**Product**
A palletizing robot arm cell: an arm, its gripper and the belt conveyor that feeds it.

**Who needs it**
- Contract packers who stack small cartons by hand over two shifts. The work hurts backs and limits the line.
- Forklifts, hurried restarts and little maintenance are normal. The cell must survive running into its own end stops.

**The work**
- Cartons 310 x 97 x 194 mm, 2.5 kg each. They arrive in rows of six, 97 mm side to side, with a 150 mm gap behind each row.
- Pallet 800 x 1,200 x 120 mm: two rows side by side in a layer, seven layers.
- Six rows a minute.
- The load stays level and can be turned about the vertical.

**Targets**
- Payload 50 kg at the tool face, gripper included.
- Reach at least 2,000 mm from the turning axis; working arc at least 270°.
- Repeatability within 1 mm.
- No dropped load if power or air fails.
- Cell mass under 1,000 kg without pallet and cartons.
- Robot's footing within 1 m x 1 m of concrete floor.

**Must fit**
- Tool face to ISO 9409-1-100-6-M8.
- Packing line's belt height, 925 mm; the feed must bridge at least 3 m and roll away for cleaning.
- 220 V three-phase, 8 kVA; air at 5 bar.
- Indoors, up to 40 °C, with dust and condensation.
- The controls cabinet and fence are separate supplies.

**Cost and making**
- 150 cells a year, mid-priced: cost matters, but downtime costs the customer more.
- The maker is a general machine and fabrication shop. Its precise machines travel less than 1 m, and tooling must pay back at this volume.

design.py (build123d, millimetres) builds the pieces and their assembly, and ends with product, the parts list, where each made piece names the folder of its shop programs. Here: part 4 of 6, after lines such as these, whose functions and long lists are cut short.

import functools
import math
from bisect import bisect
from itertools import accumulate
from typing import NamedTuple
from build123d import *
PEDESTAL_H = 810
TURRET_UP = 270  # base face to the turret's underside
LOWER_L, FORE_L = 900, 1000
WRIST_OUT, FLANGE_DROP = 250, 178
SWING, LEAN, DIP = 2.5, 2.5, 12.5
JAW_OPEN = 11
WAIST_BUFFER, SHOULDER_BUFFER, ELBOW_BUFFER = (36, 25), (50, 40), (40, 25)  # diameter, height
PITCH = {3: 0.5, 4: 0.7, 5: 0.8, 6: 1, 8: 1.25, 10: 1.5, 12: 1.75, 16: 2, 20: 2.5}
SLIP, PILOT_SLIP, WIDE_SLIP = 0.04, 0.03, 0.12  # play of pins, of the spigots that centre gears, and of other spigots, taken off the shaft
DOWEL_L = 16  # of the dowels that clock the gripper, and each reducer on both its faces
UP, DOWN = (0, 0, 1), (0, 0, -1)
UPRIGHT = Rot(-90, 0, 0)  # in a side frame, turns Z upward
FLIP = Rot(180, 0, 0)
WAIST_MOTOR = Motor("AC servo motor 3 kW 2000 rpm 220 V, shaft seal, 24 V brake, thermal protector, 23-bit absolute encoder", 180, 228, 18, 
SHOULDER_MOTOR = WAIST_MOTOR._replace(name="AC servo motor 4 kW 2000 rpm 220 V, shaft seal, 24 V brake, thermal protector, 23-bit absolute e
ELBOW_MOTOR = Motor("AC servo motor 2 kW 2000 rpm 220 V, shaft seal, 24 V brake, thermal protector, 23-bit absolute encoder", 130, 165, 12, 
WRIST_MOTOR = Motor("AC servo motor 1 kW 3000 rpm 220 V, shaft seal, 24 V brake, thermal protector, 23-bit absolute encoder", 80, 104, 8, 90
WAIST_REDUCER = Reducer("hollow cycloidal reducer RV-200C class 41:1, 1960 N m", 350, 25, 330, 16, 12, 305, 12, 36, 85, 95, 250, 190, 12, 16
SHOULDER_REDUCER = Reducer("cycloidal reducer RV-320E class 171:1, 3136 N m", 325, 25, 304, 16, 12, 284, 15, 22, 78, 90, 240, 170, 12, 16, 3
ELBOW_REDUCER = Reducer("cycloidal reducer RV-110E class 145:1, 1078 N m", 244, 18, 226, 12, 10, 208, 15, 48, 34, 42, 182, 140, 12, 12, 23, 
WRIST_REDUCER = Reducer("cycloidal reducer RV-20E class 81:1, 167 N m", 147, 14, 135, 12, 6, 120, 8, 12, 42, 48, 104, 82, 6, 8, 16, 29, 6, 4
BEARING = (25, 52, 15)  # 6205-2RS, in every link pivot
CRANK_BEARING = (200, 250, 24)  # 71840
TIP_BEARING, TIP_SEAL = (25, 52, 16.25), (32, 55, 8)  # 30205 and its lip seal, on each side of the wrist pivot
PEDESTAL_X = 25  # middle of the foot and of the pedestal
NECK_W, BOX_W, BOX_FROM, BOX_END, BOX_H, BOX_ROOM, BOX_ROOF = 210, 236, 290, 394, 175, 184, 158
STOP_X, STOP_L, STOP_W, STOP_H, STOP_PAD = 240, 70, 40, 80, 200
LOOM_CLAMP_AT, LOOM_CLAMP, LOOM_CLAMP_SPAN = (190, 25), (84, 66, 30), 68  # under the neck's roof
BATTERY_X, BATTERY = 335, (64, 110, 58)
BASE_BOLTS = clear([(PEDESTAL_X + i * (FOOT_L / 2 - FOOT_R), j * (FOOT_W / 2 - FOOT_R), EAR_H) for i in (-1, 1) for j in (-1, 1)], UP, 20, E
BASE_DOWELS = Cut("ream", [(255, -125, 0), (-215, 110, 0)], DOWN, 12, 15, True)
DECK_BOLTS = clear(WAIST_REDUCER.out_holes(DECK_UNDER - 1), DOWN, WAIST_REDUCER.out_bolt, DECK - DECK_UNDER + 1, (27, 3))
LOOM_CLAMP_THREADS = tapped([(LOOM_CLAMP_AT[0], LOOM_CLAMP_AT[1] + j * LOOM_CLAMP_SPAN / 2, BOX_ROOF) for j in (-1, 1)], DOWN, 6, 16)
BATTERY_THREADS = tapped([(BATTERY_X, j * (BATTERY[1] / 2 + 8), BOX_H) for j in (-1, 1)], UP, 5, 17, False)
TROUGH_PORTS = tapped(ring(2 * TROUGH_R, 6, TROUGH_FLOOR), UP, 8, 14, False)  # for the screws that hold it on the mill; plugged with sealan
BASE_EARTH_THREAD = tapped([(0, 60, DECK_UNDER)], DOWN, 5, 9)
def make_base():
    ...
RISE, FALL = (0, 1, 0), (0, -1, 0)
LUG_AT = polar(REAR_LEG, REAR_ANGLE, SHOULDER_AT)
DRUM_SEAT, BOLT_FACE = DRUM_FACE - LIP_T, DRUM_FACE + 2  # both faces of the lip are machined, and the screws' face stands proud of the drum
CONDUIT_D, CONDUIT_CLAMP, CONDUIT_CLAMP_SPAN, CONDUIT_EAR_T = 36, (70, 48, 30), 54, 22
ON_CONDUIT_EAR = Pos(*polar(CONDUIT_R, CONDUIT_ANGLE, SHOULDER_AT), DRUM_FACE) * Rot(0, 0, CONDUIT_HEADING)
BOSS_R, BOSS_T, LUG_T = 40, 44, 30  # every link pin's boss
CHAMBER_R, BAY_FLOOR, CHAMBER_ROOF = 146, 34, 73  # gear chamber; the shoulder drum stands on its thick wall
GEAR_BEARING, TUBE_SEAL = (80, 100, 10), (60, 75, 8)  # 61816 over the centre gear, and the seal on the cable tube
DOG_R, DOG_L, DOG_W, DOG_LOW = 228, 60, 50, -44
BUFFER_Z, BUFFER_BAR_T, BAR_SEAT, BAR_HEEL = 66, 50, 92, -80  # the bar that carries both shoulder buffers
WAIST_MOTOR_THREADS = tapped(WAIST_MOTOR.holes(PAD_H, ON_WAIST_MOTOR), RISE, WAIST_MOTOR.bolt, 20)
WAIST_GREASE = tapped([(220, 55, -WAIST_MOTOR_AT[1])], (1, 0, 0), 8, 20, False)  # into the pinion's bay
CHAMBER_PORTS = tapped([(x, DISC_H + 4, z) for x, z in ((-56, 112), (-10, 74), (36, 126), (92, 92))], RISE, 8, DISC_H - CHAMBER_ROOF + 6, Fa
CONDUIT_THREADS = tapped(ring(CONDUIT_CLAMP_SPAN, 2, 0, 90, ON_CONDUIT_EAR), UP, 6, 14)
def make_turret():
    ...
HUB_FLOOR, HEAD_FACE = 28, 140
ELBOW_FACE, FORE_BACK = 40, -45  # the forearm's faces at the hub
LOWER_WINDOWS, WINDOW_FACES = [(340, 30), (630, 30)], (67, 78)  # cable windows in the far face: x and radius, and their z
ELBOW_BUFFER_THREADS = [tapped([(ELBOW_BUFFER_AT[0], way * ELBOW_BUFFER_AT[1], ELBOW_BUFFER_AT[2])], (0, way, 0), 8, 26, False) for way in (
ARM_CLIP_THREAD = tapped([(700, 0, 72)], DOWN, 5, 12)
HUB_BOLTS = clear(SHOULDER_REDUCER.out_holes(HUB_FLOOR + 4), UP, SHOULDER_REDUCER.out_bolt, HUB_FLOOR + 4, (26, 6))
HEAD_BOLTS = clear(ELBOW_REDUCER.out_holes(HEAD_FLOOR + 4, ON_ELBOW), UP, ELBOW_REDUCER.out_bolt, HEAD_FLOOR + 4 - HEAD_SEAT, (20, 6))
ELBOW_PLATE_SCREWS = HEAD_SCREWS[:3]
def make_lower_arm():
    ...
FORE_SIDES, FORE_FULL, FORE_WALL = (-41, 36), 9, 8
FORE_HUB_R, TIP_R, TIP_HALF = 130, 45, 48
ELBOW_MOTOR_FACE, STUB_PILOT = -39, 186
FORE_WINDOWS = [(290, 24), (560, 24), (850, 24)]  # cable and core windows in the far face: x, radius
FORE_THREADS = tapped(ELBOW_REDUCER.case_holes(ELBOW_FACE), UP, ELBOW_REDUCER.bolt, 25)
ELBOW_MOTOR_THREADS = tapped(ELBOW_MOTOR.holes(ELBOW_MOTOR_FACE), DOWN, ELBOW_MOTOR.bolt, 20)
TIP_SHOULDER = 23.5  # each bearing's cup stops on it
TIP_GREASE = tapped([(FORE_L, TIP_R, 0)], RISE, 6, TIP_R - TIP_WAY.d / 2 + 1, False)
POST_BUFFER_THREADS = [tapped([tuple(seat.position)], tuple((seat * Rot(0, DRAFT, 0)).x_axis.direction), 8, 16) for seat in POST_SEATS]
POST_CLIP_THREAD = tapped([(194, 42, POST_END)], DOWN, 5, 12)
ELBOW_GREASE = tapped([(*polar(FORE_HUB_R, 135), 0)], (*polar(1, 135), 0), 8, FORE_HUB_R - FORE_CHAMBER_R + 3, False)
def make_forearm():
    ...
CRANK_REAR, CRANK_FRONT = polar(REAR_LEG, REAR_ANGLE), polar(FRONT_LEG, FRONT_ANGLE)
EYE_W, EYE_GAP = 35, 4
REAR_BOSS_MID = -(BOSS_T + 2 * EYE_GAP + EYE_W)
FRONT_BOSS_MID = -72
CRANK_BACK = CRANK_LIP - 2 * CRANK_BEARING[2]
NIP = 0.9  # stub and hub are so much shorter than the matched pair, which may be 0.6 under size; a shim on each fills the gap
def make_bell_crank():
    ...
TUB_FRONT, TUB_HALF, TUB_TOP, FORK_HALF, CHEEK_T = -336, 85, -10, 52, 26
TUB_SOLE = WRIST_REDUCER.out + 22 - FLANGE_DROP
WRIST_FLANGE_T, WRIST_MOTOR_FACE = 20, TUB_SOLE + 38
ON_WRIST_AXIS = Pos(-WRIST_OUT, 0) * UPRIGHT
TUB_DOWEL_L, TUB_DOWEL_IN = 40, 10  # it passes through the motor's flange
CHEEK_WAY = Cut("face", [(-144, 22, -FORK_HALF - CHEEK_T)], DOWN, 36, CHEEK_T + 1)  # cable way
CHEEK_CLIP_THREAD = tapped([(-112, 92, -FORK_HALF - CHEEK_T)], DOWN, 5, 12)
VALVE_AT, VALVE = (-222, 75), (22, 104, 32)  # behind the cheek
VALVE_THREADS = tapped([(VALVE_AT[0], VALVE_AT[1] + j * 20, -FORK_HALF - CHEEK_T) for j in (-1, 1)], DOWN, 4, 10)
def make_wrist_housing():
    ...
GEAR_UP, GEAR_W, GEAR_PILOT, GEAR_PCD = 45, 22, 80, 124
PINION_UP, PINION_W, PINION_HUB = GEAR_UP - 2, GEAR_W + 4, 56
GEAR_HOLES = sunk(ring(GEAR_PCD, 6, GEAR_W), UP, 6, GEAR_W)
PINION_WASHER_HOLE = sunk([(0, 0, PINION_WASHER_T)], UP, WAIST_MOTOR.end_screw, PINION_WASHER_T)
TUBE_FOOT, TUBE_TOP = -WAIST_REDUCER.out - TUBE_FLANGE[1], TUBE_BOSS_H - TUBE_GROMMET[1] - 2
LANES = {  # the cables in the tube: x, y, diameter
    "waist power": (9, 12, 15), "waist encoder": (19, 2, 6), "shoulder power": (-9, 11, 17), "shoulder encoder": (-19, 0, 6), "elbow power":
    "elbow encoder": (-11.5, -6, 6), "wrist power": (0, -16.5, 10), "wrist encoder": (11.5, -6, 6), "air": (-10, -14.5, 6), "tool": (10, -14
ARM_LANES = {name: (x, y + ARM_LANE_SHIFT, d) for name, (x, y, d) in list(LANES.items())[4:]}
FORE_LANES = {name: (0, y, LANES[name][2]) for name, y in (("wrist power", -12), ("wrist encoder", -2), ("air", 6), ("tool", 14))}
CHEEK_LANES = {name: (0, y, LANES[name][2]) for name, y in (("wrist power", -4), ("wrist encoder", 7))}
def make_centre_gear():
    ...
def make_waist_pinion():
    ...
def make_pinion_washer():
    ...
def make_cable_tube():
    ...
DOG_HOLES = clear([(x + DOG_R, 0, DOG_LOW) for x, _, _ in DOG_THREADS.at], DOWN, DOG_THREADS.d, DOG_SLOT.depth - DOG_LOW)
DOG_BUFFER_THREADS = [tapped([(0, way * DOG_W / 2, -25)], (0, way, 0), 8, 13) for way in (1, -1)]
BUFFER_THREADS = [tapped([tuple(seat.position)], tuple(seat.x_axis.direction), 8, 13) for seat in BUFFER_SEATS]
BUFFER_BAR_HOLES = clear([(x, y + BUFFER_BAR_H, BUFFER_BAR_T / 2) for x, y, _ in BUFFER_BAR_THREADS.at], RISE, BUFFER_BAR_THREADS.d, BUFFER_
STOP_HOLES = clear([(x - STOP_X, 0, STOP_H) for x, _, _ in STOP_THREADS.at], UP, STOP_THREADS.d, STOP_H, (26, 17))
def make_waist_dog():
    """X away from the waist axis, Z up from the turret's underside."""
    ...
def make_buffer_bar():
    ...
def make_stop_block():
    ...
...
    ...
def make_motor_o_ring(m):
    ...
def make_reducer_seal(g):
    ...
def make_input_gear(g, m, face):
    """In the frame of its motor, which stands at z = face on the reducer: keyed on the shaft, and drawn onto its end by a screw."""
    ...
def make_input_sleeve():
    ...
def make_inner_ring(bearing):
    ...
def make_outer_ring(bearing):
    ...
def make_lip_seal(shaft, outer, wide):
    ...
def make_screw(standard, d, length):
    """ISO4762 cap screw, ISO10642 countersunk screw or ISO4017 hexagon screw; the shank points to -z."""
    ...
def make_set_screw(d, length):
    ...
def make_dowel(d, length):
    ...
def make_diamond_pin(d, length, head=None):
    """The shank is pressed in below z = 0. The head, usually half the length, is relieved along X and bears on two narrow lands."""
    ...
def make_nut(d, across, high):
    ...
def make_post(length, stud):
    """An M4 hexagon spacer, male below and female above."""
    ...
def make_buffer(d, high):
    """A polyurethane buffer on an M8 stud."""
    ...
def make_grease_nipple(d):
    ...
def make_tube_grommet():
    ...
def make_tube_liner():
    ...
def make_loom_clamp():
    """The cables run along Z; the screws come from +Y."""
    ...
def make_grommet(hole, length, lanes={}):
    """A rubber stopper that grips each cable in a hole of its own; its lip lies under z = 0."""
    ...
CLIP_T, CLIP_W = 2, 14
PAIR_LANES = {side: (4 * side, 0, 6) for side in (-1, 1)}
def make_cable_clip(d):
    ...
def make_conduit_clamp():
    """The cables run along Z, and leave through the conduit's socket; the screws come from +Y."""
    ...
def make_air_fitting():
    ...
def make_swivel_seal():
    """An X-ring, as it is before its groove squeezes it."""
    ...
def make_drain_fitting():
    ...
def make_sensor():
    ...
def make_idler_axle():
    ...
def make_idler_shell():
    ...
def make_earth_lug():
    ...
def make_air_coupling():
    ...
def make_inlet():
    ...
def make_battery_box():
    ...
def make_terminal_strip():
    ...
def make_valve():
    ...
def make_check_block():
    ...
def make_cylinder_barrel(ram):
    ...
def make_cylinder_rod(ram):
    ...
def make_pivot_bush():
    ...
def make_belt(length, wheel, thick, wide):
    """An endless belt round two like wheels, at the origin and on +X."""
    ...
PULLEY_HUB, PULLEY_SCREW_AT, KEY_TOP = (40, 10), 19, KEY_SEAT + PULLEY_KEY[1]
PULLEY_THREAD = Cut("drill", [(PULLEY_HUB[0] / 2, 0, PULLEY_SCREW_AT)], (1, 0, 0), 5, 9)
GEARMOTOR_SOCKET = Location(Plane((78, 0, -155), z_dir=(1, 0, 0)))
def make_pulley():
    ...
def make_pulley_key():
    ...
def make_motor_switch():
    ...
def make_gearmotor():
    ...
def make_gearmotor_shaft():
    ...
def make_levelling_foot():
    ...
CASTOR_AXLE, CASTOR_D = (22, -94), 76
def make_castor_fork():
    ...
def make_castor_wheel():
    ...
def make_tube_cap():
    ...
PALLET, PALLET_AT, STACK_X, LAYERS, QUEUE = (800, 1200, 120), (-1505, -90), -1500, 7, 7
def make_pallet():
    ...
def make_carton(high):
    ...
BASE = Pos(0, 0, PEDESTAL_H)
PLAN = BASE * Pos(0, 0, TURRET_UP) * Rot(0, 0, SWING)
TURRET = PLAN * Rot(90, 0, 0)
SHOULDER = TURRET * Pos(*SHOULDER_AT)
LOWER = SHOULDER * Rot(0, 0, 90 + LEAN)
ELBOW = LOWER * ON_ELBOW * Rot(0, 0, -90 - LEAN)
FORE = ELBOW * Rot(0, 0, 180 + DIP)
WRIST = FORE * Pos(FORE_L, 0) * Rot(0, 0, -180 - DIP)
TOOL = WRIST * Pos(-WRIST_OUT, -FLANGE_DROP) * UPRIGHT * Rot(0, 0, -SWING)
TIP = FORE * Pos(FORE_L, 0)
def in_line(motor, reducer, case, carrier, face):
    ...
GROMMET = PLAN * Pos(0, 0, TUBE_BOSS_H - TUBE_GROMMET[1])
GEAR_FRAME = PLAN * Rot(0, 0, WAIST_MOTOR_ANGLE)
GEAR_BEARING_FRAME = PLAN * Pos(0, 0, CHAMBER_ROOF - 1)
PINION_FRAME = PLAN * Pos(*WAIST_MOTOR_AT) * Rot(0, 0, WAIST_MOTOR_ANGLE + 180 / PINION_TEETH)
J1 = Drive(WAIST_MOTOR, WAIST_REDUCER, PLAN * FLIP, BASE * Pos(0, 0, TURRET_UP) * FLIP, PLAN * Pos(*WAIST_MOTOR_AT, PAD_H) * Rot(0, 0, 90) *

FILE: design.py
J2 = in_line(SHOULDER_MOTOR, SHOULDER_REDUCER, SHOULDER * Pos(0, 0, -SHOULDER_REDUCER.out), LOWER * Pos(0, 0, -SHOULDER_REDUCER.out), SHOULDER_MOTOR_FACE)
J3 = in_line(ELBOW_MOTOR, ELBOW_REDUCER, FORE * Pos(0, 0, ELBOW_FACE), LOWER * Pos(LOWER_L, 0, ELBOW_FACE), ELBOW_MOTOR_FACE - ELBOW_FACE)
J4 = in_line(WRIST_MOTOR, WRIST_REDUCER, WRIST * ON_WRIST_AXIS * Pos(0, 0, TUB_SOLE) * FLIP, TOOL * Pos(0, 0, TOOL_T + WRIST_REDUCER.out) * Rot(0, 0, TOOL_CLOCK) * FLIP, WRIST_FACE)
EYE_OFF = BOSS_T / 2 + EYE_GAP
REAR_WAY, FRONT_WAY = Rot(0, 0, 90 + LEAN), Rot(0, 0, 180 + DIP)
PIVOTS = [TURRET * Pos(*LUG_AT, -EYE_OFF) * REAR_WAY * FLIP, ELBOW * Pos(*CRANK_REAR, REAR_BOSS_MID + EYE_OFF) * REAR_WAY,
          *(frame * Pos(*CRANK_FRONT, FRONT_BOSS_MID - EYE_OFF) * FRONT_WAY * FLIP for frame in (ELBOW, WRIST))]
PIN_BODIES, EYE_BODIES = ["turret", "crank", "crank", "wrist"], ["rear link", "rear link", "front link", "front link"]
PIVOT_BEARINGS = [p * Pos(0, 0, EYE_LIP + k * BEARING[2]) for p in PIVOTS for k in (0, 1)]
TIP_SIDES = [TIP, TIP * FLIP]
CRANK_BEARINGS = [FORE * Pos(0, 0, CRANK_BACK + k * CRANK_BEARING[2]) for k in (1, 0)]
WASHERS = [p * Pos(0, 0, -EYE_GAP - BOSS_T) * FLIP for p in PIVOTS] + [WRIST * Pos(0, 0, -SLEEVE_END) * FLIP]
DOG = PLAN * Rot(0, 0, 180) * Pos(DOG_R, 0)
BAR_FRAME = TURRET * Pos(0, 0, BUFFER_Z - BUFFER_BAR_T / 2)
LOOM_FRAME = BASE * Plane((LOOM_CLAMP_AT[0] + LOOM_CLAMP[2] / 2, LOOM_CLAMP_AT[1], BOX_ROOF - LOOM_CLAMP[1] / 2), RISE, (-1, 0, 0)).location
ARM_GROMMETS = [LOWER * Pos(x, 0, z) * Rot(0, 0, turn) for (x, _), z, turn in zip(LOWER_WINDOWS, WINDOW_FACES, (-90, 90))]
CLIPS = [frame * Pos(*hole.at) * FLIP for frame, hole in ((LOWER, ARM_CLIP_THREAD), (WRIST, CHEEK_CLIP_THREAD), (FORE, POST_CLIP_THREAD))]
STOP = BASE * Pos(STOP_X, 0, STOP_PAD)
PANEL_FRAME = BASE * Plane.YZ.offset(BOX_END + GASKET_GAP).location
BOARD_FRAME = PANEL_FRAME * Pos(*BOARD_AT, SHEET_T - BOARD_LIFT) * FLIP
HEAD_COVER = ELBOW * Pos(0, 0, HEAD_FACE)
ELBOW_BOX = HEAD_COVER * Pos(0, 0, HEAD_COVER_T)
COVER_FRAME = ELBOW_BOX * Pos(0, 0, SHEET_T + COVER_H)
STUB_END, CRANK_END = FORE * Pos(0, 0, CRANK_BACK) * FLIP, ELBOW * Pos(0, 0, CRANK_BACK) * FLIP
CHANNEL = TOOL * Pos(0, 0, -ADAPTER_T)
CHECK_FRAME = CHANNEL * Pos(*CHECK_AT, -CHANNEL_T) * FLIP
VALVE_FRAME = WRIST * Pos(*VALVE_AT, -FORK_HALF - CHEEK_T) * FLIP
SWIVEL_FRAME = WRIST * ON_WRIST_AXIS * Pos(0, 0, -FLANGE_DROP)
AIR_FITTINGS = [*(SWIVEL_FRAME * port.places()[0] for port in SWIVEL_PORTS), *(TOOL * place for place in TOOL_PORTS.places())]
CONDUIT_FRAME = TURRET * ON_CONDUIT_EAR * Plane((0, 0, CONDUIT_CLAMP[1] / 2), RISE, (1, 0, 0)).location
HANDS = [TOOL * Rot(0, 0, turn) * Rot(90, 0, 0) for turn in (-90, 90)]
JAWS = [hand * Pos(*PIVOT) * Rot(0, 0, JAW_OPEN) for hand in HANDS]
JAW_FACES = [jaw * Pos(JAW_SEAT, 0, 0) * Rot(0, -90, 0) for jaw in JAWS]
RAMS = [hand * Pos(*TRUNNION, CYLINDER_EYE / 2 + 0.2) * Rot(0, 0, math.degrees(math.atan2(BAR_FROM_TRUNNION.Y, BAR_FROM_TRUNNION.X))) for hand in HANDS]
JAW_SIDES = [jaw * side * Pos(0, 0, LEVER_IN) for jaw in JAWS for side in (Pos(), FLIP)]
PIVOT_SLEEVES = [side * Pos(0, 0, ARCH_OUT - LEVER_IN) for side in JAW_SIDES]
PIVOT_WASHERS = [sleeve * end for sleeve in PIVOT_SLEEVES for end in (Pos(0, 0, PIVOT_COLLAR[1] + JOURNAL_L), Pos(0, 0, -ARM_T) * FLIP)]
GRIPPER_WASHERS = [CHANNEL * Pos(x, y, -CHANNEL_T) * FLIP for x, y, _ in ADAPTER_THREADS.at]
JAW_BODIES = ["near jaw", "near jaw", "far jaw", "far jaw"]
ALONG = Rot(0, 90, 0)
PEDESTAL = Pos(PEDESTAL_X, 0, 0)
CORNERS = [PEDESTAL * Rot(0, 0, 90 * k) for k in range(4)]
GUSSETS = [corner * Pos(0, 0, PEDESTAL_H - TOP_T - GUSSET_T) for corner in CORNERS]
CONVEYOR = Pos(0, CONVEYOR_Y, 0)
STANDS = [CONVEYOR * Pos(x, side * STAND_Y, 0) * Rot(0, 0, 90 - 90 * side) for x in STAND_X for side in (-1, 1)]
CASTORS = [CONVEYOR * Pos(x, side * STAND_Y, STAND_LOW - NUT_PLATE_T) for x in CASTOR_X for side in (-1, 1)]
BLOCKS = [CONVEYOR * Plane((x, side * (BLOCK_IN + BLOCK_T), ROLLER_Z), (way, 0, 0), (0, -side, 0)).location for x, way in ((HEAD_X, 1), (TAIL_X, -1)) for side in (-1, 1)]
ROLLER_ENDS = [block * Pos(0, 0, BLOCK_IN + BLOCK_T - ROLLER_L / 2) * FLIP for block in BLOCKS]
BLOCK_WASHERS = [block * Pos(x, 0, -SIDE_RAIL.wall) * FLIP for block, xs in zip(BLOCKS[1:], (FIXED_SCREWS, BLOCK_SCREWS, BLOCK_SCREWS)) for x in xs]
SIDE_RAILS = [CONVEYOR * Pos(HEAD_X + BLOCK_NOSE, side * (RAIL_IN + SIDE_RAIL.h / 2), ROLLER_Z) * ALONG * Rot(0, 0, 90 + 90 * side) for side in (-1, 1)]
TOP_RAILS = [CONVEYOR * Pos(sum(STAND_X) / 2, side * STAND_Y, STAND_TOP + TOP_RAIL.w / 2) * Rot(0, 0, 90 + 90 * side) * ALONG * Pos(0, 0, -TOP_RAIL.length / 2) for side in (-1, 1)]
JACKS = [CONVEYOR * Plane((TAIL_X - BLOCK_NOSE - 5, side * (RAIL_IN + SIDE_RAIL.h / 2), ROLLER_Z - JACK_DROP), RISE, (-1, 0, 0)).location for side in (-1, 1)]
JACK_L = 80
IDLERS = [CONVEYOR * Pos(sum(STAND_X) / 2 + x, 0, IDLER_Z) * Rot(90, 0, 0) for x in IDLER_STEPS]
SENSORS = [CONVEYOR * Pos(x, RAIL_IN + SIDE_RAIL.h / 2, ROLLER_Z + SIDE_RAIL.w / 2) for x in SENSOR_X]
PINION_END = PINION_FRAME * Pos(0, 0, PINION_UP) * FLIP
DRIVE = CONVEYOR * Pos(HEAD_X, -RAIL_OUT, ROLLER_Z) * Rot(90, 0, 0)
EARTHS = [PANEL_FRAME * Pos(*EARTH_AT) * FLIP, BASE * Pos(*BASE_EARTH_THREAD.at[0]) * FLIP,
          *(frame * Plane(hole.at[0], lug, hole.out).location for frame, hole, lug in ((DRIVE, PLATE_EARTH_THREAD, (-1, 0, 0)), (SIDE_RAILS[0], RAIL_EARTH_THREAD, DOWN)))]
GEARMOTOR = DRIVE * Pos(*GEARMOTOR_AT)
GUARD_FRAME = DRIVE * Pos(0, 0, DRIVE_PLATE_T + GUARD_H)
PULLEYS = [frame * Pos(0, 0, PULLEY_OUT) for frame in (DRIVE, GEARMOTOR)]
ROW_Y = [TOOL.position.Y + (k - (ROW - 1) / 2) * CARTON[1] for k in range(ROW)]
STACK_TOP = PALLET[2] + LAYERS * CARTON[2]


def seated(frame, holes, lift=0):
    return [frame * place for place in holes.places(lift)]


def second_dowel(holes, out):
    """The second of two dowel holes, with X toward the first."""
    first, second = map(Vector, holes.at)
    return Plane(second, first - second, out).location


def around(frame, points, way=Pos()):
    return [frame * Pos(*point) * way for point in points]


CAP, SUNK, HEX = "ISO4762", "ISO10642", "ISO4017"
# Screws in aluminium go about two diameters deep, and are tightened only as class 8.8: M5 6, M6 10, M8 25, M10 49 and M12 85 N m.
SCREWS = {  # standard, thread, length, places, the body of each (or of all). Socket screws are class 12.9, set with thread locker
    "Pedestal screw": (CAP, 16, 40, [p for gusset in GUSSETS for p in seated(gusset, GUSSET_HOLES)], "ground"),
    "Base bolt": (CAP, 20, 55, seated(BASE, BASE_BOLTS), "ground"),
    "Deck bolt": (CAP, 16, 45, seated(BASE, DECK_BOLTS), "ground"),
    "Stop screw": (CAP, 16, 90, seated(STOP, STOP_HOLES), "ground"),
    "Battery box screw": (CAP, 5, 16, seated(BASE, BATTERY_THREADS, 4), "ground"),
    "Loom clamp screw": (CAP, 6, 80, seated(BASE, LOOM_CLAMP_THREADS, LOOM_CLAMP[1]), "ground"),
    "Connector plate screw": (CAP, 6, 16, seated(PANEL_FRAME, PANEL_HOLES), "ground"),
    "Connector screw": (CAP, 4, 10, seated(PANEL_FRAME, INLET_THREADS, 4), "ground"),
    "Earth screw": (CAP, 5, 8, [earth * Pos(0, 0, 2) for earth in EARTHS], "ground"),
    "Board screw": (CAP, 3, 6, around(BOARD_FRAME, [(*p, BOARD[2]) for p in BOARD_SCREWS]), "ground"),
    "Waist case screw": (CAP, 12, 45, around(J1.case, WAIST_REDUCER.case_holes(WAIST_REDUCER.flange_t)), "turret"),
    "Centre gear screw": (SUNK, 6, 30, seated(GEAR_FRAME * Pos(0, 0, GEAR_UP), GEAR_HOLES), "centre gear"),
    "Waist motor screw": (CAP, 12, 35, seated(TURRET, WAIST_MOTOR_THREADS, WAIST_MOTOR.flange_t), "turret"),
    "Dog screw": (CAP, 16, 80, seated(DOG, DOG_HOLES), "turret"),
    "Buffer bar screw": (CAP, 12, 50, seated(BAR_FRAME, BUFFER_BAR_HOLES), "turret"),
    "Pinion screw": (SUNK, 8, 25, seated(PINION_END, PINION_WASHER_HOLE), "waist rotor"),
    "Shoulder case screw": (CAP, 12, 80, seated(SHOULDER * Pos(0, 0, BOLT_FACE), BOLT_RING_HOLES), "turret"),
    "Conduit clamp screw": (CAP, 6, 60, seated(TURRET, CONDUIT_THREADS, CONDUIT_CLAMP[1]), "turret"),
    "Shoulder motor screw": (CAP, 12, 40, seated(J2.case, SHOULDER_MOTOR_THREADS, SHOULDER_MOTOR.flange_t), "turret"),
    "Shoulder gear screw": (CAP, 8, 40, [J2.rotor * Pos(0, 0, SHOULDER_MOTOR.shaft_l + 3.25 * 8)], "shoulder rotor"),
    "Hub bolt": (CAP, 16, 50, seated(LOWER, HUB_BOLTS), "lower arm"),
    "Head bolt": (CAP, 12, 35, seated(LOWER, HEAD_BOLTS), "lower arm"),
    "Elbow plate screw": (CAP, 6, 16, seated(ELBOW_BOX, ELBOW_PLATE_HOLES), "lower arm"),
    "Head cover screw": (CAP, 6, 12, seated(HEAD_COVER, HEAD_COVER_HOLES)[len(ELBOW_PLATE_SCREWS):], "lower arm"),
    "Clip screw": (CAP, 5, 12, [clip * Pos(0, 0, CLIP_T) for clip in CLIPS], ["lower arm", "wrist", "forearm"]),
    "Terminal screw": (CAP, 3, 8, seated(ELBOW_BOX, TERMINAL_THREADS, 4), "lower arm"),
    "Elbow cover screw": (CAP, 4, 8, seated(COVER_FRAME, COVER_HOLES), "lower arm"),
    "Elbow case screw": (CAP, 10, 40, seated(FORE, FORE_THREADS, ELBOW_REDUCER.flange_t), "forearm"),
    "Elbow motor screw": (CAP, 8, 30, seated(FORE, ELBOW_MOTOR_THREADS, ELBOW_MOTOR.flange_t), "forearm"),
    "Elbow gear screw": (CAP, 6, 30, [J3.rotor * Pos(0, 0, ELBOW_MOTOR.shaft_l + 3.25 * 6)], "elbow rotor"),
    "Stub screw": (SUNK, 8, 30, seated(FORE, STUB_HOLES), "forearm"),
    "Stub ring screw": (CAP, 5, 16, seated(STUB_END, STUB_RING_HOLES), "forearm"),
    "Crank cap screw": (CAP, 6, 20, seated(CRANK_END, CRANK_CAP_HOLES), "crank"),
    "Eye cap screw": (SUNK, 4, 30, [p for pivot in PIVOTS for p in seated(pivot, CAP_HOLES)], EYE_BODIES),
    "Pin screw": (SUNK, 10, 25, [w * Pos(0, 0, WASHER_T) for w in (*WASHERS, WRIST * Pos(0, 0, TUB_HALF))], [*PIN_BODIES, "wrist", "wrist"]),
    "Wrist cap screw": (SUNK, 6, 20, seated(WRIST * Pos(0, 0, TUB_HALF), WRIST_CAP_HOLES), "wrist"),
    "Wrist case screw": (CAP, 6, 50, around(J4.case, WRIST_REDUCER.case_holes(WRIST_REDUCER.flange_t)), "wrist"),
    "Wrist motor screw": (CAP, 5, 20, seated(J4.case, WRIST_MOTOR_THREADS, WRIST_MOTOR.flange_t), "wrist"),
    "Wrist gear screw": (CAP, 4, 20, [J4.rotor * Pos(0, 0, WRIST_MOTOR.shaft_l + 3.25 * 4)], "wrist rotor"),
    "Tool flange screw": (CAP, 8, 25, seated(TOOL, TOOL_BOLTS), "gripper"),
    "Adapter screw": (CAP, 8, 25, seated(TOOL, TOOL_THREADS, ADAPTER_T), "gripper"),
    "Gripper screw": (CAP, 8, 25, [washer * Pos(0, 0, 1.6) for washer in GRIPPER_WASHERS], "gripper"),
    "Check block screw": (CAP, 4, 30, seated(CHANNEL, CHECK_THREADS._replace(out=DOWN), CHANNEL_T + CHECK[2]), "gripper"),
    "Pivot screw": (CAP, 8, 50, [washer * Pos(0, 0, PIVOT_WASHER[2]) for washer in PIVOT_WASHERS[::2]], "gripper"),
    "Valve screw": (CAP, 4, 40, seated(WRIST, VALVE_THREADS, VALVE[2]), "wrist"),
    "Arch screw": (SUNK, 6, 20, [p for holes in CHANNEL_SIDE_HOLES for p in seated(CHANNEL, holes)], "gripper"),
    "Jaw bar screw": (CAP, 8, 25, [jaw * Pos(*BAR_AT) * side * Pos(0, 0, LEVER_IN + ARM_T) for jaw in JAWS for side in (Pos(), FLIP)], JAW_BODIES),
    "Jaw plate screw": (SUNK, 5, 16, [p for face in JAW_FACES for p in seated(face, JAW_HOLES)], JAW_BODIES),
    "Drive plate screw": (CAP, 8, 30, seated(DRIVE, DRIVE_PLATE_HOLES[0]), "ground"),
    "Block screw": (CAP, 8, 25, [washer * Pos(0, 0, 1.6) for washer in BLOCK_WASHERS], "ground"),
    "Jack screw": (HEX, 8, JACK_L, [jack * Pos(0, 0, JACK_L + TOE - BLOCK_NOSE - 5) for jack in JACKS], "ground"),
    "Idler screw": (CAP, 8, 16, [place * FLIP for rail in TOP_RAILS for place in seated(rail, IDLER_HOLES, -TOP_RAIL.wall)], "ground"),
    "Sensor screw": (CAP, 3, 6, seated(SIDE_RAILS[1], SENSOR_THREADS, CLIP_T), "ground"),
    "Gearmotor screw": (CAP, 6, 16, seated(DRIVE, GEARMOTOR_HOLES), "ground"),
    "Switch screw": (CAP, 5, 10, seated(DRIVE, SWITCH_THREADS, 4), "ground"),
    "Guard screw": (CAP, 4, 8, seated(GUARD_FRAME, GUARD_HOLES), "ground"),
}


def each(places, piece):
    return [place * piece for place in places]


def screws(name):
    return each(SCREWS[name][3], make_screw(*SCREWS[name][:3]))


if __name__ == "__main__":
    carton = make_carton(CARTON[2])
    assembly = Compound(children=[
        *each([c * Pos(LEG_AT, LEG_AT, 0) for c in CORNERS], make_pedestal_shoe()),  # Pedestal shoe
        *each([c * Pos(LEG_AT, LEG_AT, SHOE_T) for c in CORNERS], make_pedestal_leg()),  # Pedestal leg
        *each([c * Pos(-PEDESTAL_RAIL.length / 2, LEG_AT, z) * ALONG for z in (LOW_RAIL, PEDESTAL_H - TOP_T - PEDESTAL_RAIL.w / 2) for c in CORNERS], make_pedestal_rail()),  # Pedestal rail
        *each(GUSSETS, make_pedestal_gusset()),  # Pedestal gusset
        PEDESTAL * Pos(0, 0, PEDESTAL_H - TOP_T) * make_pedestal_top(),  # Pedestal top-1
        *screws("Pedestal screw"),  # Pedestal screw
        BASE * Pos(*BASE_DOWELS.at[0][:2], -TOP_DOWELS.depth) * make_dowel(BASE_DOWELS.d, 2 * TOP_DOWELS.depth),  # Base dowel-1
        BASE * second_dowel(BASE_DOWELS, UP) * make_diamond_pin(BASE_DOWELS.d, 2 * TOP_DOWELS.depth),  # Base diamond pin-1
        BASE * make_base(),  # Base-1
        STOP * make_stop_block(),  # Stop block-1
        BASE * Pos(BATTERY_X, 0, BOX_H) * make_battery_box(),  # Battery box-1
        PANEL_FRAME * Pos(0, 0, -(GASKET_T + GASKET_GAP) / 2) * make_plate_gasket(),  # Plate gasket-1
        PANEL_FRAME * make_connector_plate(),  # Connector plate-1
        *each(around(PANEL_FRAME * Pos(0, 0, SHEET_T), INLET_AT), make_inlet()),  # Heavy connector
        PANEL_FRAME * Pos(*AIR_AT, SHEET_T) * make_air_coupling(),  # Air coupling-1
        PANEL_FRAME * Pos(*DRAIN_AT, SHEET_T) * make_air_coupling(),  # Drain coupling-1
        *each(around(PANEL_FRAME, (AIR_AT, DRAIN_AT), FLIP), make_nut(12, 18, 10.8)),  # Coupling nut
        LOOM_FRAME * make_loom_clamp(),  # Loom clamp-1
        *each(around(PANEL_FRAME, STANDOFF_HOLES.at, FLIP), bush(STANDOFF_HOLES.d, 3, 0, BOARD_LIFT)),  # Board standoff
        BOARD_FRAME * make_battery_board(),  # Battery board-1
        *each(EARTHS, bush(10, 5.3, 0, 1)),  # Earth lock washer
        *each([earth * Pos(0, 0, 1) for earth in EARTHS], make_earth_lug()),  # Earth lug
        *screws("Base bolt"),  # Base bolt
        *screws("Deck bolt"),  # Deck bolt
        *screws("Stop screw"),  # Stop screw
        *screws("Battery box screw"),  # Battery box screw
        *screws("Loom clamp screw"),  # Loom clamp screw
        *screws("Connector plate screw"),  # Connector plate screw
        *screws("Connector screw"),  # Connector screw
        *screws("Earth screw"),  # Earth screw
        *screws("Board screw"),  # Board screw
        J1.case * make_reducer_case(J1.reducer),  # Waist reducer case-1
        J1.carrier * make_reducer_carrier(J1.reducer),  # Waist reducer carrier-1
        *each(J1.main_bearings(), make_reducer_bearing(J1.reducer)),  # Waist main bearing
        *each(J1.discs(), make_reducer_disc(J1.reducer)),  # Waist cycloid disc
        *each(J1.cranks(), make_reducer_crank(J1.reducer)),  # Waist crankshaft
        J1.case * make_reducer_o_ring(J1.reducer),  # Waist O-ring-1
        J1.case * make_reducer_seal(J1.reducer),  # Waist lip seal-1

        GEAR_FRAME * FLIP * make_input_sleeve(),  # Waist input gear-1
        J1.frame * make_motor_frame(J1.motor),  # Waist motor frame-1
        J1.motor_seal() * make_motor_o_ring(J1.motor),  # Waist motor O-ring-1
        J1.frame * make_motor_shaft_seal(J1.motor),  # Waist motor shaft seal-1
        J1.frame * make_motor_stator(J1.motor),  # Waist motor stator-1
        *each(J1.motor_bearings(), make_motor_bearing(J1.motor)),  # Waist motor bearing
        J1.rotor * make_motor_rotor(J1.motor),  # Waist motor rotor-1
        J1.frame * make_motor_brake(J1.motor),  # Waist brake-1
        J1.frame * make_motor_encoder(J1.motor),  # Waist encoder-1
        BASE * Pos(0, 0, TURRET_UP) * make_cable_tube(),  # Cable tube-1
        BASE * Pos(0, 0, TURRET_UP + TUBE_FOOT) * make_tube_liner(),  # Tube liner-1
        GROMMET * make_tube_grommet(),  # Cable grommet-1
        J1.outlet() * make_drain_fitting(),  # Drain fitting-1
        GEAR_FRAME * Pos(0, 0, GEAR_UP) * make_centre_gear(),  # Centre gear-1
        PINION_FRAME * Pos(0, 0, PINION_UP) * make_waist_pinion(),  # Waist pinion-1
        PINION_END * make_pinion_washer(),  # Pinion washer-1
        TURRET * make_turret(),  # Turret-1
        GEAR_BEARING_FRAME * make_inner_ring(GEAR_BEARING),  # Gear bearing inner-1
        GEAR_BEARING_FRAME * make_outer_ring(GEAR_BEARING),  # Gear bearing outer-1
        PLAN * Pos(0, 0, CHAMBER_ROOF + GEAR_BEARING[2]) * make_lip_seal(*TUBE_SEAL),  # Tube seal-1
        *each([*seated(TURRET, CHAMBER_PORTS, -6), *(j.outlet() for j in (J2, J3, J4)), *seated(BASE, TROUGH_PORTS)], make_set_screw(8, 8)),  # Port plug
        *each([J1.case_dowel(), J1.out_dowel(), J2.case_dowel(J2.reducer.flange_t, Pos()), J2.out_dowel(), J3.case_dowel(), J3.out_dowel()], make_diamond_pin(J1.reducer.dowel, DOWEL_L)),  # Reducer dowel
        DOG * make_waist_dog(),  # Waist dog-1
        *each([seated(DOG, holes)[0] for holes in DOG_BUFFER_THREADS], make_buffer(*WAIST_BUFFER)),  # Waist buffer
        BAR_FRAME * make_buffer_bar(),  # Buffer bar-1
        seated(BAR_FRAME, BUFFER_THREADS[0])[0] * make_buffer(*SHOULDER_BUFFER),  # Shoulder buffer-1
        seated(BAR_FRAME, BUFFER_THREADS[1])[0] * make_buffer(*SHOULDER_BUFFER),  # Rear shoulder buffer-1
        *screws("Waist case screw"),  # Waist case screw
        *screws("Centre gear screw"),  # Centre gear screw
        *screws("Waist motor screw"),  # Waist motor screw
        *screws("Dog screw"),  # Dog screw
        *screws("Buffer bar screw"),  # Buffer bar screw
        *screws("Pinion screw"),  # Pinion screw
        J2.case * make_reducer_case(J2.reducer),  # Shoulder reducer case-1
        J2.carrier * make_reducer_carrier(J2.reducer),  # Shoulder reducer carrier-1
        *each(J2.main_bearings(), make_reducer_bearing(J2.reducer)),  # Shoulder main bearing
        *each(J2.discs(), make_reducer_disc(J2.reducer)),  # Shoulder cycloid disc
        *each(J2.cranks(), make_reducer_crank(J2.reducer)),  # Shoulder crankshaft
        J2.case * make_reducer_o_ring(J2.reducer),  # Shoulder O-ring-1
        J2.case * make_reducer_seal(J2.reducer),  # Shoulder lip seal-1
        J2.rotor * make_input_gear(J2.reducer, J2.motor, SHOULDER_MOTOR_FACE),  # Shoulder input gear-1
        J2.frame * make_motor_frame(J2.motor),  # Shoulder motor frame-1
        J2.motor_seal() * make_motor_o_ring(J2.motor),  # Shoulder motor O-ring-1
        J2.frame * make_motor_shaft_seal(J2.motor),  # Shoulder motor shaft seal-1
        J2.frame * make_motor_stator(J2.motor),  # Shoulder motor stator-1
        *each(J2.motor_bearings(), make_motor_bearing(J2.motor)),  # Shoulder motor bearing
        J2.rotor * make_motor_rotor(J2.motor),  # Shoulder motor rotor-1
        J2.frame * make_motor_brake(J2.motor),  # Shoulder brake-1
        J2.frame * make_motor_encoder(J2.motor),  # Shoulder encoder-1
        J2.case * make_shoulder_flange(),  # Shoulder flange-1
        SHOULDER * Pos(0, 0, BOLT_FACE) * make_bolt_ring(),  # Bolt ring-1
        CONDUIT_FRAME * make_conduit_clamp(),  # Conduit clamp-1
        *screws("Conduit clamp screw"),  # Conduit clamp screw
        LOWER * make_lower_arm(),  # Lower arm-1
        seated(LOWER, ELBOW_BUFFER_THREADS[0])[0] * make_buffer(*ELBOW_BUFFER),  # Elbow buffer-1
        seated(LOWER, ELBOW_BUFFER_THREADS[1])[0] * make_buffer(*ELBOW_BUFFER),  # Rear elbow buffer-1
        *each([seated(FORE, holes)[0] for holes in POST_BUFFER_THREADS], make_buffer(*ELBOW_BUFFER)),  # Crank buffer
        HEAD_COVER * make_head_cover(),  # Head cover-1
        *each(around(HEAD_COVER, HEAD_PORTS.at, FLIP), make_grommet(HEAD_PORTS.d, 5)),  # Head plug
        ELBOW_BOX * make_elbow_plate(),  # Elbow plate-1
        *each(ARM_GROMMETS, make_grommet(2 * LOWER_WINDOWS[0][1], 14, ARM_LANES)),  # Arm grommet
        *each(CLIPS[:2], make_cable_clip(LANES["tool"][2])),  # Cable clip
        ELBOW_BOX * Pos(*ELBOW_CABLE_WAY.at[0][:2]) * make_grommet(ELBOW_CABLE_WAY.d, SHEET_T + 1, PAIR_LANES),  # Elbow grommet-1
        ELBOW_BOX * Pos(*TERMINAL_AT, SHEET_T) * make_terminal_strip(),  # Terminal strip-1
        *each(seated(ELBOW_BOX, ELBOW_POST_THREADS), make_post(COVER_H, 6)),  # Cover post
        COVER_FRAME * make_elbow_cover(),  # Elbow cover-1
        *screws("Shoulder case screw"),  # Shoulder case screw
        *screws("Shoulder motor screw"),  # Shoulder motor screw
        *screws("Shoulder gear screw"),  # Shoulder gear screw
        *screws("Hub bolt"),  # Hub bolt
        *screws("Head bolt"),  # Head bolt
        *screws("Elbow plate screw"),  # Elbow plate screw
        *screws("Head cover screw"),  # Head cover screw
        *screws("Clip screw"),  # Clip screw
        *screws("Terminal screw"),  # Terminal screw
        *screws("Elbow cover screw"),  # Elbow cover screw
        J3.case * make_reducer_case(J3.reducer),  # Elbow reducer case-1
        J3.carrier * make_reducer_carrier(J3.reducer),  # Elbow reducer carrier-1
        *each(J3.main_bearings(), make_reducer_bearing(J3.reducer)),  # Elbow main bearing
        *each(J3.discs(), make_reducer_disc(J3.reducer)),  # Elbow cycloid disc
        *each(J3.cranks(), make_reducer_crank(J3.reducer)),  # Elbow crankshaft
        J3.case * make_reducer_o_ring(J3.reducer),  # Elbow O-ring-1
        J3.case * make_reducer_seal(J3.reducer),  # Elbow lip seal-1
        J3.rotor * make_input_gear(J3.reducer, J3.motor, ELBOW_MOTOR_FACE - ELBOW_FACE),  # Elbow input gear-1
        J3.frame * make_motor_frame(J3.motor),  # Elbow motor frame-1
        J3.motor_seal() * make_motor_o_ring(J3.motor),  # Elbow motor O-ring-1
        J3.frame * make_motor_shaft_seal(J3.motor),  # Elbow motor shaft seal-1
        J3.frame * make_motor_stator(J3.motor),  # Elbow motor stator-1
        *each(J3.motor_bearings(), make_motor_bearing(J3.motor)),  # Elbow motor bearing
        J3.rotor * make_motor_rotor(J3.motor),  # Elbow motor rotor-1
        J3.frame * make_motor_brake(J3.motor),  # Elbow brake-1
        J3.frame * make_motor_encoder(J3.motor),  # Elbow encoder-1
        FORE * make_forearm(),  # Forearm-1
        *each(around(FORE, [(x, 0, FORE_SIDES[0]) for x, _ in FORE_WINDOWS[::2]]), make_grommet(2 * FORE_WINDOWS[0][1], 10, FORE_LANES)),  # Forearm grommet
        FORE * Pos(FORE_WINDOWS[1][0], 0, FORE_SIDES[0]) * make_grommet(2 * FORE_WINDOWS[1][1], 6),  # Blanking plug-1
        CLIPS[2] * make_cable_clip(LANES["elbow power"][2]),  # Elbow cable clip-1
        FORE * make_crank_stub(),  # Crank stub-1
        STUB_END * Pos(0, 0, -NIP) * make_stub_shim(),  # Stub shim-1
        STUB_END * make_stub_ring(),  # Stub ring-1
        *each(CRANK_BEARINGS, make_inner_ring(CRANK_BEARING)),  # Crank bearing inner
        *each(CRANK_BEARINGS, make_outer_ring(CRANK_BEARING)),  # Crank bearing outer
        ELBOW * make_bell_crank(),  # Bell crank-1
        CRANK_END * Pos(0, 0, -NIP) * make_crank_shim(),  # Crank shim-1
        CRANK_END * make_crank_cap(),  # Crank cap-1
        *screws("Elbow case screw"),  # Elbow case screw
        *screws("Elbow motor screw"),  # Elbow motor screw
        *screws("Elbow gear screw"),  # Elbow gear screw
        *screws("Stub screw"),  # Stub screw
        *screws("Stub ring screw"),  # Stub ring screw
        *screws("Crank cap screw"),  # Crank cap screw
        TURRET * Pos(*LUG_AT, -EYE_OFF - (EYE_W + LINK_T) / 2) * REAR_WAY * make_rear_link(),  # Rear link-1
        ELBOW * Pos(*CRANK_FRONT, FRONT_BOSS_MID - EYE_OFF - (EYE_W + LINK_T) / 2) * FRONT_WAY * make_front_link(),  # Front link-1
        *each(PIVOTS, make_link_eye()),  # Link eye
        *each(PIVOTS, make_eye_cap()),  # Eye cap
        *each(PIVOTS, make_link_pin()),  # Link pin
        *each(PIVOTS, make_pin_spacer()),  # Pin spacer
        *each(PIVOTS, make_lip_seal(*EYE_SEAL)),  # Eye seal
        WASHERS[0] * make_pin_washer(),  # Lug pin washer-1
        *each(WASHERS[1:], make_pin_washer()),  # Pin washer
        *each(PIVOT_BEARINGS, make_inner_ring(BEARING)),  # Pivot bearing inner
        *each(PIVOT_BEARINGS, make_outer_ring(BEARING)),  # Pivot bearing outer
        *screws("Eye cap screw"),  # Eye cap screw
        *screws("Pin screw"),  # Pin screw
        WRIST * make_wrist_housing(),  # Wrist housing-1
        WRIST * Pos(*CHEEK_WAY.at[0]) * make_grommet(CHEEK_WAY.d, 12, CHEEK_LANES),  # Cheek grommet-1
        WRIST * make_wrist_shaft(),  # Wrist shaft-1
        WRIST * make_wrist_sleeve(),  # Wrist sleeve-1
        *each([side * Pos(0, 0, TIP_SHOULDER) for side in TIP_SIDES], make_inner_ring(TIP_BEARING)),  # Tip bearing inner
        *each([side * Pos(0, 0, TIP_SHOULDER) for side in TIP_SIDES], make_outer_ring(TIP_BEARING)),  # Tip bearing outer
        *each([side * Pos(0, 0, TIP_HALF - TIP_SEAL[2]) for side in TIP_SIDES], make_lip_seal(*TIP_SEAL)),  # Tip seal
        WRIST * Pos(0, 0, TUB_HALF) * make_wrist_cap(),  # Wrist cap-1
        J4.case * make_wrist_flange(),  # Wrist flange-1
        J4.case * make_reducer_case(J4.reducer),  # Wrist reducer case-1
        J4.carrier * make_reducer_carrier(J4.reducer),  # Wrist reducer carrier-1
        *each(J4.main_bearings(), make_reducer_bearing(J4.reducer)),  # Wrist main bearing
        *each(J4.discs(), make_reducer_disc(J4.reducer)),  # Wrist cycloid disc
        *each(J4.cranks(), make_reducer_crank(J4.reducer)),  # Wrist crankshaft
        J4.case * make_reducer_o_ring(J4.reducer),  # Wrist O-ring-1
        J4.case * make_reducer_seal(J4.reducer),  # Wrist lip seal-1
        J4.rotor * make_input_gear(J4.reducer, J4.motor, WRIST_FACE),  # Wrist input gear-1
        J4.frame * make_motor_frame(J4.motor),  # Wrist motor frame-1
        J4.motor_seal() * make_motor_o_ring(J4.motor),  # Wrist motor O-ring-1
        J4.frame * make_motor_shaft_seal(J4.motor),  # Wrist motor shaft seal-1
        J4.frame * make_motor_stator(J4.motor),  # Wrist motor stator-1
        *each(J4.motor_bearings(), make_motor_bearing(J4.motor)),  # Wrist motor bearing
        J4.rotor * make_motor_rotor(J4.motor),  # Wrist motor rotor-1
        J4.frame * make_motor_brake(J4.motor),  # Wrist brake-1
        J4.frame * make_motor_encoder(J4.motor),  # Wrist encoder-1
        TOOL * make_tool_flange(),  # Tool flange-1
        SWIVEL_FRAME * make_swivel_collar(),  # Swivel collar-1
        *each([SWIVEL_FRAME * Pos(0, 0, z) for z in SEAL_LEVELS], make_swivel_seal()),  # Swivel seal
        *each([seated(SWIVEL_FRAME, hole, 12 - (SWIVEL_D - WRIST_REDUCER.spigot + PILOT_SLIP) / 2)[0] for hole in SWIVEL_THREADS], make_set_screw(5, 12)),  # Swivel set screw
        *each(AIR_FITTINGS, make_air_fitting()),  # Air fitting
        VALVE_FRAME * make_valve(),  # Valve-1
        J4.case_dowel() * make_diamond_pin(J4.reducer.dowel, TUB_DOWEL_L, WRIST_FLANGE_T + TUB_DOWEL_IN),  # Wrist case dowel-1
        J4.out_dowel() * make_diamond_pin(J4.reducer.dowel, DOWEL_L),  # Wrist carrier dowel-1
        *screws("Wrist cap screw"),  # Wrist cap screw
        *screws("Wrist case screw"),  # Wrist case screw
        *screws("Wrist motor screw"),  # Wrist motor screw
        *screws("Wrist gear screw"),  # Wrist gear screw
        *screws("Tool flange screw"),  # Tool flange screw
        *each([*seated(TURRET, WAIST_GREASE), *seated(J2.case, SHOULDER_GREASE), *seated(FORE, ELBOW_GREASE)], make_grease_nipple(8)),  # Grease nipple
        *each([*seated(J4.case, WRIST_GREASE), *seated(FORE, TIP_GREASE)], make_grease_nipple(6)),  # Wrist grease nipple
        *each([j.sockets()[0] for j in (J1, J2)], make_plug(J1.motor.socket)),  # Power plug
        J3.sockets()[0] * make_plug(J3.motor.socket),  # Elbow power plug-1
        J4.sockets()[0] * make_plug(J4.motor.socket),  # Wrist power plug-1
        *each([*(j.sockets()[1] for j in (J1, J2, J3, J4)), GEARMOTOR * GEARMOTOR_SOCKET], make_plug(SMALL_SOCKET)),  # Small plug
        TOOL * Pos(TOOL_PCD / 2, 0) * make_diamond_pin(TOOL_DOWEL, DOWEL_L),  # Tool dowel-1
        TOOL * make_gripper_adapter(),  # Gripper adapter-1
        CHANNEL * make_gripper_channel(),  # Gripper channel-1
        CHANNEL * Pos(*ADAPTER_DOWELS.at[0][:2], -DOWEL_L / 2) * make_dowel(ADAPTER_DOWELS.d, DOWEL_L),  # Gripper dowel-1
        CHANNEL * second_dowel(ADAPTER_DOWELS, DOWN) * make_diamond_pin(ADAPTER_DOWELS.d, DOWEL_L),  # Gripper diamond pin-1
        CHECK_FRAME * make_check_block(),  # Check block-1
        *each([hand * Pos(0, 0, ARCH_OUT - ARM_T) for hand in HANDS], make_arch()),  # Arch
        HANDS[0] * Pos(*TRUNNION) * make_trunnion_pin(),  # Trunnion pin-1
        *each([hand * Pos(*TRUNNION, CYLINDER_EYE + 0.4) for hand in HANDS], make_trunnion_sleeve()),  # Trunnion sleeve
        RAMS[0] * make_cylinder_barrel(CYLINDERS[0]),  # Cylinder barrel-1
        RAMS[0] * make_cylinder_rod(CYLINDERS[0]),  # Cylinder rod-1
        RAMS[1] * make_cylinder_barrel(CYLINDERS[1]),  # Datum cylinder barrel-1
        RAMS[1] * make_cylinder_rod(CYLINDERS[1]),  # Datum cylinder rod-1
        *each([jaw * Pos(0, 0, z) for jaw in JAWS for z in (LEVER_IN, -LEVER_IN - ARM_T)], make_jaw_lever()),  # Jaw lever
        *each(JAW_SIDES, make_pivot_bush()),  # Pivot bush
        *each(PIVOT_SLEEVES, make_pivot_sleeve()),  # Pivot sleeve
        *each(PIVOT_WASHERS, bush(*PIVOT_WASHER[:2], 0, PIVOT_WASHER[2])),  # Pivot washer
        *screws("Pivot screw"),  # Pivot screw
        *each([washer * Pos(0, 0, PIVOT_WASHER[2]) for washer in PIVOT_WASHERS[1::2]], make_nut(8, 13, 9.2)),  # Pivot nut
        *each([jaw * Pos(*BAR_AT) for jaw in JAWS], make_jaw_bar()),  # Jaw bar
        *each(JAW_FACES, make_jaw_plate()),  # Jaw plate
        *each([face * Pos(0, 0, JAW_PLATE[2]) for face in JAW_FACES], make_jaw_pad()),  # Jaw pad
        *screws("Adapter screw"),  # Adapter screw
        *each(GRIPPER_WASHERS, bush(16, 8.4, 0, 1.6)),  # Gripper washer
        *screws("Gripper screw"),  # Gripper screw
        *screws("Check block screw"),  # Check block screw
        *screws("Valve screw"),  # Valve screw
        *screws("Arch screw"),  # Arch screw
        *screws("Jaw bar screw"),  # Jaw bar screw
        *screws("Jaw plate screw"),  # Jaw plate screw
        *each([s * Pos(0, 0, STAND_LOW) for s in STANDS], make_stand_leg()),  # Stand leg
        *each([CONVEYOR * Pos(STAND_X[0] + TOP_RAIL.w / 2, side * STAND_Y, STAND_LOW + TOP_RAIL.w / 2) * ALONG * Rot(0, 0, -90) for side in (-1, 1)], make_long_rail()),  # Long rail
        *each(TOP_RAILS, make_top_rail()),  # Top rail
        *each([CONVEYOR * Pos(x, CROSS_RAIL.length / 2, z + TOP_RAIL.w / 2) * Rot(90, 0, 0) for z in (STAND_LOW, STAND_TOP - TOP_RAIL.w) for x in STAND_X], make_cross_rail()),  # Cross rail
        *each(SIDE_RAILS, make_side_rail()),  # Side rail
        *each(JACKS, make_jack_lug()),  # Jack lug
        *each(IDLERS, make_idler_axle()),  # Idler axle
        *each(IDLERS, make_idler_shell()),  # Idler shell
        *each(SENSORS, make_sensor()),  # Carton sensor
        *each([CONVEYOR * Pos((HEAD_X + TAIL_X) / 2 + way * (BED_L / 2 + 1), 0, BELT_TOP - BELT_T - BED_T) for way in (-1, 1)], make_belt_bed()),  # Belt bed
        *each([*(s * Pos(0, 0, STAND_LOW - NUT_PLATE_T) for s in STANDS), *CASTORS], make_nut_plate()),  # Nut plate
        *each([CONVEYOR * Pos(x + way * TOP_RAIL.w / 2, side * STAND_Y, STAND_TOP + TOP_RAIL.w / 2) * Rot(0, 90 * way, 0) for x, way in zip(STAND_X, (-1, 1)) for side in (-1, 1)], make_tube_cap()),  # Tube cap
        *each(STANDS, make_levelling_foot()),  # Levelling foot
        *each([s * Pos(0, 0, STAND_LOW - NUT_PLATE_T) * FLIP for s in STANDS], make_nut(16, 24, 14.8)),  # Foot nut
        *each([c * Rot(0, 0, 180 * (k > 1)) for k, c in enumerate(CASTORS)], make_castor_fork()),  # Castor fork
        *each([c * Rot(0, 0, 180 * (k > 1)) * Pos(CASTOR_AXLE[0], 0, CASTOR_AXLE[1]) * UPRIGHT for k, c in enumerate(CASTORS)], make_castor_wheel()),  # Castor wheel
        *each(BLOCKS[1:3], make_left_bearing_block()),  # Left bearing block
        *each(BLOCKS[::3], make_right_bearing_block()),  # Right bearing block
        *each([b * Pos(0, 0, BLOCK_T - ROLLER_BEARING[2]) for b in BLOCKS], make_inner_ring(ROLLER_BEARING)),  # Roller bearing inner
        *each([b * Pos(0, 0, BLOCK_T - ROLLER_BEARING[2]) for b in BLOCKS], make_outer_ring(ROLLER_BEARING)),  # Roller bearing outer
        *each([end * FLIP for end in ROLLER_ENDS[::2]], make_roller_tube()),  # Roller tube
        ROLLER_ENDS[0] * make_drive_end(),  # Drive end-1
        ROLLER_ENDS[0] * make_pulley_key(),  # Pulley key-1
        *each(ROLLER_ENDS[1:], make_roller_end()),  # Roller end
        CONVEYOR * Pos(HEAD_X, 0, ROLLER_Z) * Rot(90, 0, 0) * make_belt(TAIL_X - HEAD_X, ROLLER_D, BELT_T, BELT_W),  # Conveyor belt-1
        DRIVE * make_drive_plate(),  # Drive plate-1
        GEARMOTOR * make_gearmotor(),  # Gearmotor-1
        GEARMOTOR * make_gearmotor_shaft(),  # Gearmotor shaft-1
        *each(PULLEYS, make_pulley()),  # Pulley
        *each([seated(pulley, PULLEY_THREAD, KEY_TOP + 8 - PULLEY_HUB[0] / 2)[0] for pulley in PULLEYS], make_set_screw(5, 8)),  # Pulley set screw
        DRIVE * Pos(*SWITCH_AT) * FLIP * make_motor_switch(),  # Motor switch-1
        PULLEYS[0] * Rot(0, 0, math.degrees(math.atan2(*GEARMOTOR_AT[::-1]))) * make_belt(math.hypot(*GEARMOTOR_AT), PULLEY_D, *TOOTHED_BELT),  # Toothed belt-1
        *each(seated(DRIVE, GUARD_POST_THREADS), make_post(GUARD_H, 6)),  # Guard post
        GUARD_FRAME * make_belt_guard(),  # Belt guard-1
        *screws("Drive plate screw"),  # Drive plate screw
        *each(BLOCK_WASHERS, bush(16, 8.4, 0, 1.6)),  # Block washer
        *screws("Block screw"),  # Block screw
        *screws("Jack screw"),  # Jack screw
        *screws("Idler screw"),  # Idler screw
        *screws("Sensor screw"),  # Sensor screw
        *screws("Gearmotor screw"),  # Gearmotor screw
        *screws("Switch screw"),  # Switch screw
        *screws("Guard screw"),  # Guard screw
        Pos(*PALLET_AT) * make_pallet(),  # Pallet-1
        *each([Pos(STACK_X + way * CARTON[0] / 2, y, PALLET[2] + k * CARTON[2]) for k in range(LAYERS) for way in (-1, 1) for y in ROW_Y], carton),  # Carton

        *each([CONVEYOR * Pos(QUEUE_X + k * CARTON[1], 0, BELT_TOP) * Rot(0, 0, 90) for k in range(QUEUE)], carton),  # Carton
        *each([Pos(TOOL.position.X, y, STACK_TOP) for y in ROW_Y], make_carton(CARTON[2] / 2)),  # Low carton
    ])

    # ------------------------------------------------------------ Pieces
    RED, ORANGE, LILAC, GREY = "#d5290f paint", "#de5f14 paint", "#c4b9cd paint", "#b3aebb paint"
    IRON, CAST_LIGHT, LIGHT, MILD, SHAFT = "ductile iron", "aluminium A356", "aluminium 6061-T6", "mild steel S235", "alloy steel 42CrMo4"
    MADE = {
        "Pedestal shoe": (MILD, GREY), "Pedestal leg": (MILD, GREY), "Pedestal rail": (MILD, GREY), "Pedestal gusset": (MILD, GREY), "Pedestal top": (MILD, "#e9e7ec paint"),
        "Base": (IRON, RED), "Stop block": ("steel C45", "blackened steel"), "Connector plate": (MILD, "zinc steel"), "Battery board": ("FR4", "green plastic"),
        "Plate gasket": ("rubber NBR", "black rubber"),
        "Cable tube": ("structural steel S355", "blackened steel"), "Centre gear": ("case-hardening steel 16MnCr5", "steel"), "Waist pinion": ("case-hardening steel 16MnCr5", "steel"),
        "Turret": (IRON, ORANGE), "Waist dog": ("steel C45", "blackened steel"), "Buffer bar": ("steel C45", "blackened steel"), "Pinion washer": ("steel C45", "blackened steel"),
        "Shoulder flange": (LIGHT, ORANGE), "Bolt ring": ("steel C45", "blackened steel"), "Lower arm": (IRON, RED),
        "Head cover": ("steel DC01", RED), "Elbow plate": (MILD, RED), "Elbow cover": ("ABS", "#dfe3ea plastic"), "Forearm": (CAST_LIGHT, RED),
        "Crank stub": ("structural steel S355", "blackened steel"), "Stub ring": ("structural steel S355", "blackened steel"), "Bell crank": (CAST_LIGHT, LILAC),
        "Crank cap": (LIGHT, LILAC), "Stub shim": ("steel DC01", "blackened steel"), "Crank shim": ("steel DC01", "blackened steel"),
        "Rear link": ("structural steel S355", LILAC), "Front link": (MILD, LILAC), "Link eye": (MILD, LILAC), "Eye cap": (LIGHT, LILAC),
        "Link pin": (SHAFT, "blackened steel"), "Pin spacer": ("steel C45", "blackened steel"), "Pin washer": ("steel C45", LILAC),
        "Wrist housing": (CAST_LIGHT, LILAC), "Wrist shaft": (SHAFT, "blackened steel"), "Wrist sleeve": ("steel C45", "blackened steel"),
        "Wrist cap": ("steel C45", LILAC), "Wrist flange": (LIGHT, "aluminium"), "Tool flange": ("steel C45", "nickel"), "Swivel collar": (LIGHT, "aluminium"),
        "Gripper adapter": (LIGHT, "#a5a4ab paint"), "Gripper channel": (LIGHT, "#2b2d2c paint"), "Arch": (LIGHT, "#a5a4ab paint"), "Jaw lever": (LIGHT, "#a5a4ab paint"),
        "Jaw bar": ("stainless steel 303", "stainless steel"), "Jaw plate": (LIGHT, "#8d8498 paint"), "Jaw pad": ("foam", "black rubber"),
        "Trunnion pin": ("stainless steel 303", "stainless steel"), "Trunnion sleeve": ("acetal (POM)", "black plastic"), "Pivot sleeve": (SHAFT, "blackened steel"),
        "Stand leg": (MILD, GREY), "Long rail": (MILD, GREY), "Top rail": (MILD, GREY), "Cross rail": (MILD, GREY), "Side rail": (MILD, GREY),
        "Belt bed": (MILD, GREY), "Nut plate": (MILD, GREY), "Jack lug": (MILD, GREY), "Left bearing block": (LIGHT, "#45424b paint"), "Right bearing block": (LIGHT, "#45424b paint"),
        "Roller tube": (MILD, "zinc steel"), "Drive end": (MILD, "zinc steel"), "Roller end": (MILD, "zinc steel"),
        "Drive plate": (MILD, GREY), "Belt guard": ("steel DC01", "#6c6478 paint"),
    }

    def unit(name, finish, grams, material="steel", threads=()):
        return {"bought": name, "finish": finish, "material": material, "grams": round(grams, 1), **({"threads": list(threads)} if threads else {})}

    def thread(male, d, start, end, pitch=None):
        return {"male": male, "d": d, "pitch": pitch or PITCH[d], "from": list(start), "to": list(end)}

    def at(frame, *point):
        return tuple(round(v, 3) for v in (frame * Pos(*point or (0, 0, 0))).position)

    def way(frame, *direction):
        return tuple(round(v, 6) for v in (frame * Pos(*direction or UP)).position - frame.position)

    def socket_thread(place, size):
        return [thread(True, size, at(place), at(place, 0, 0, SOCKET_L), SOCKETS[size][0])]
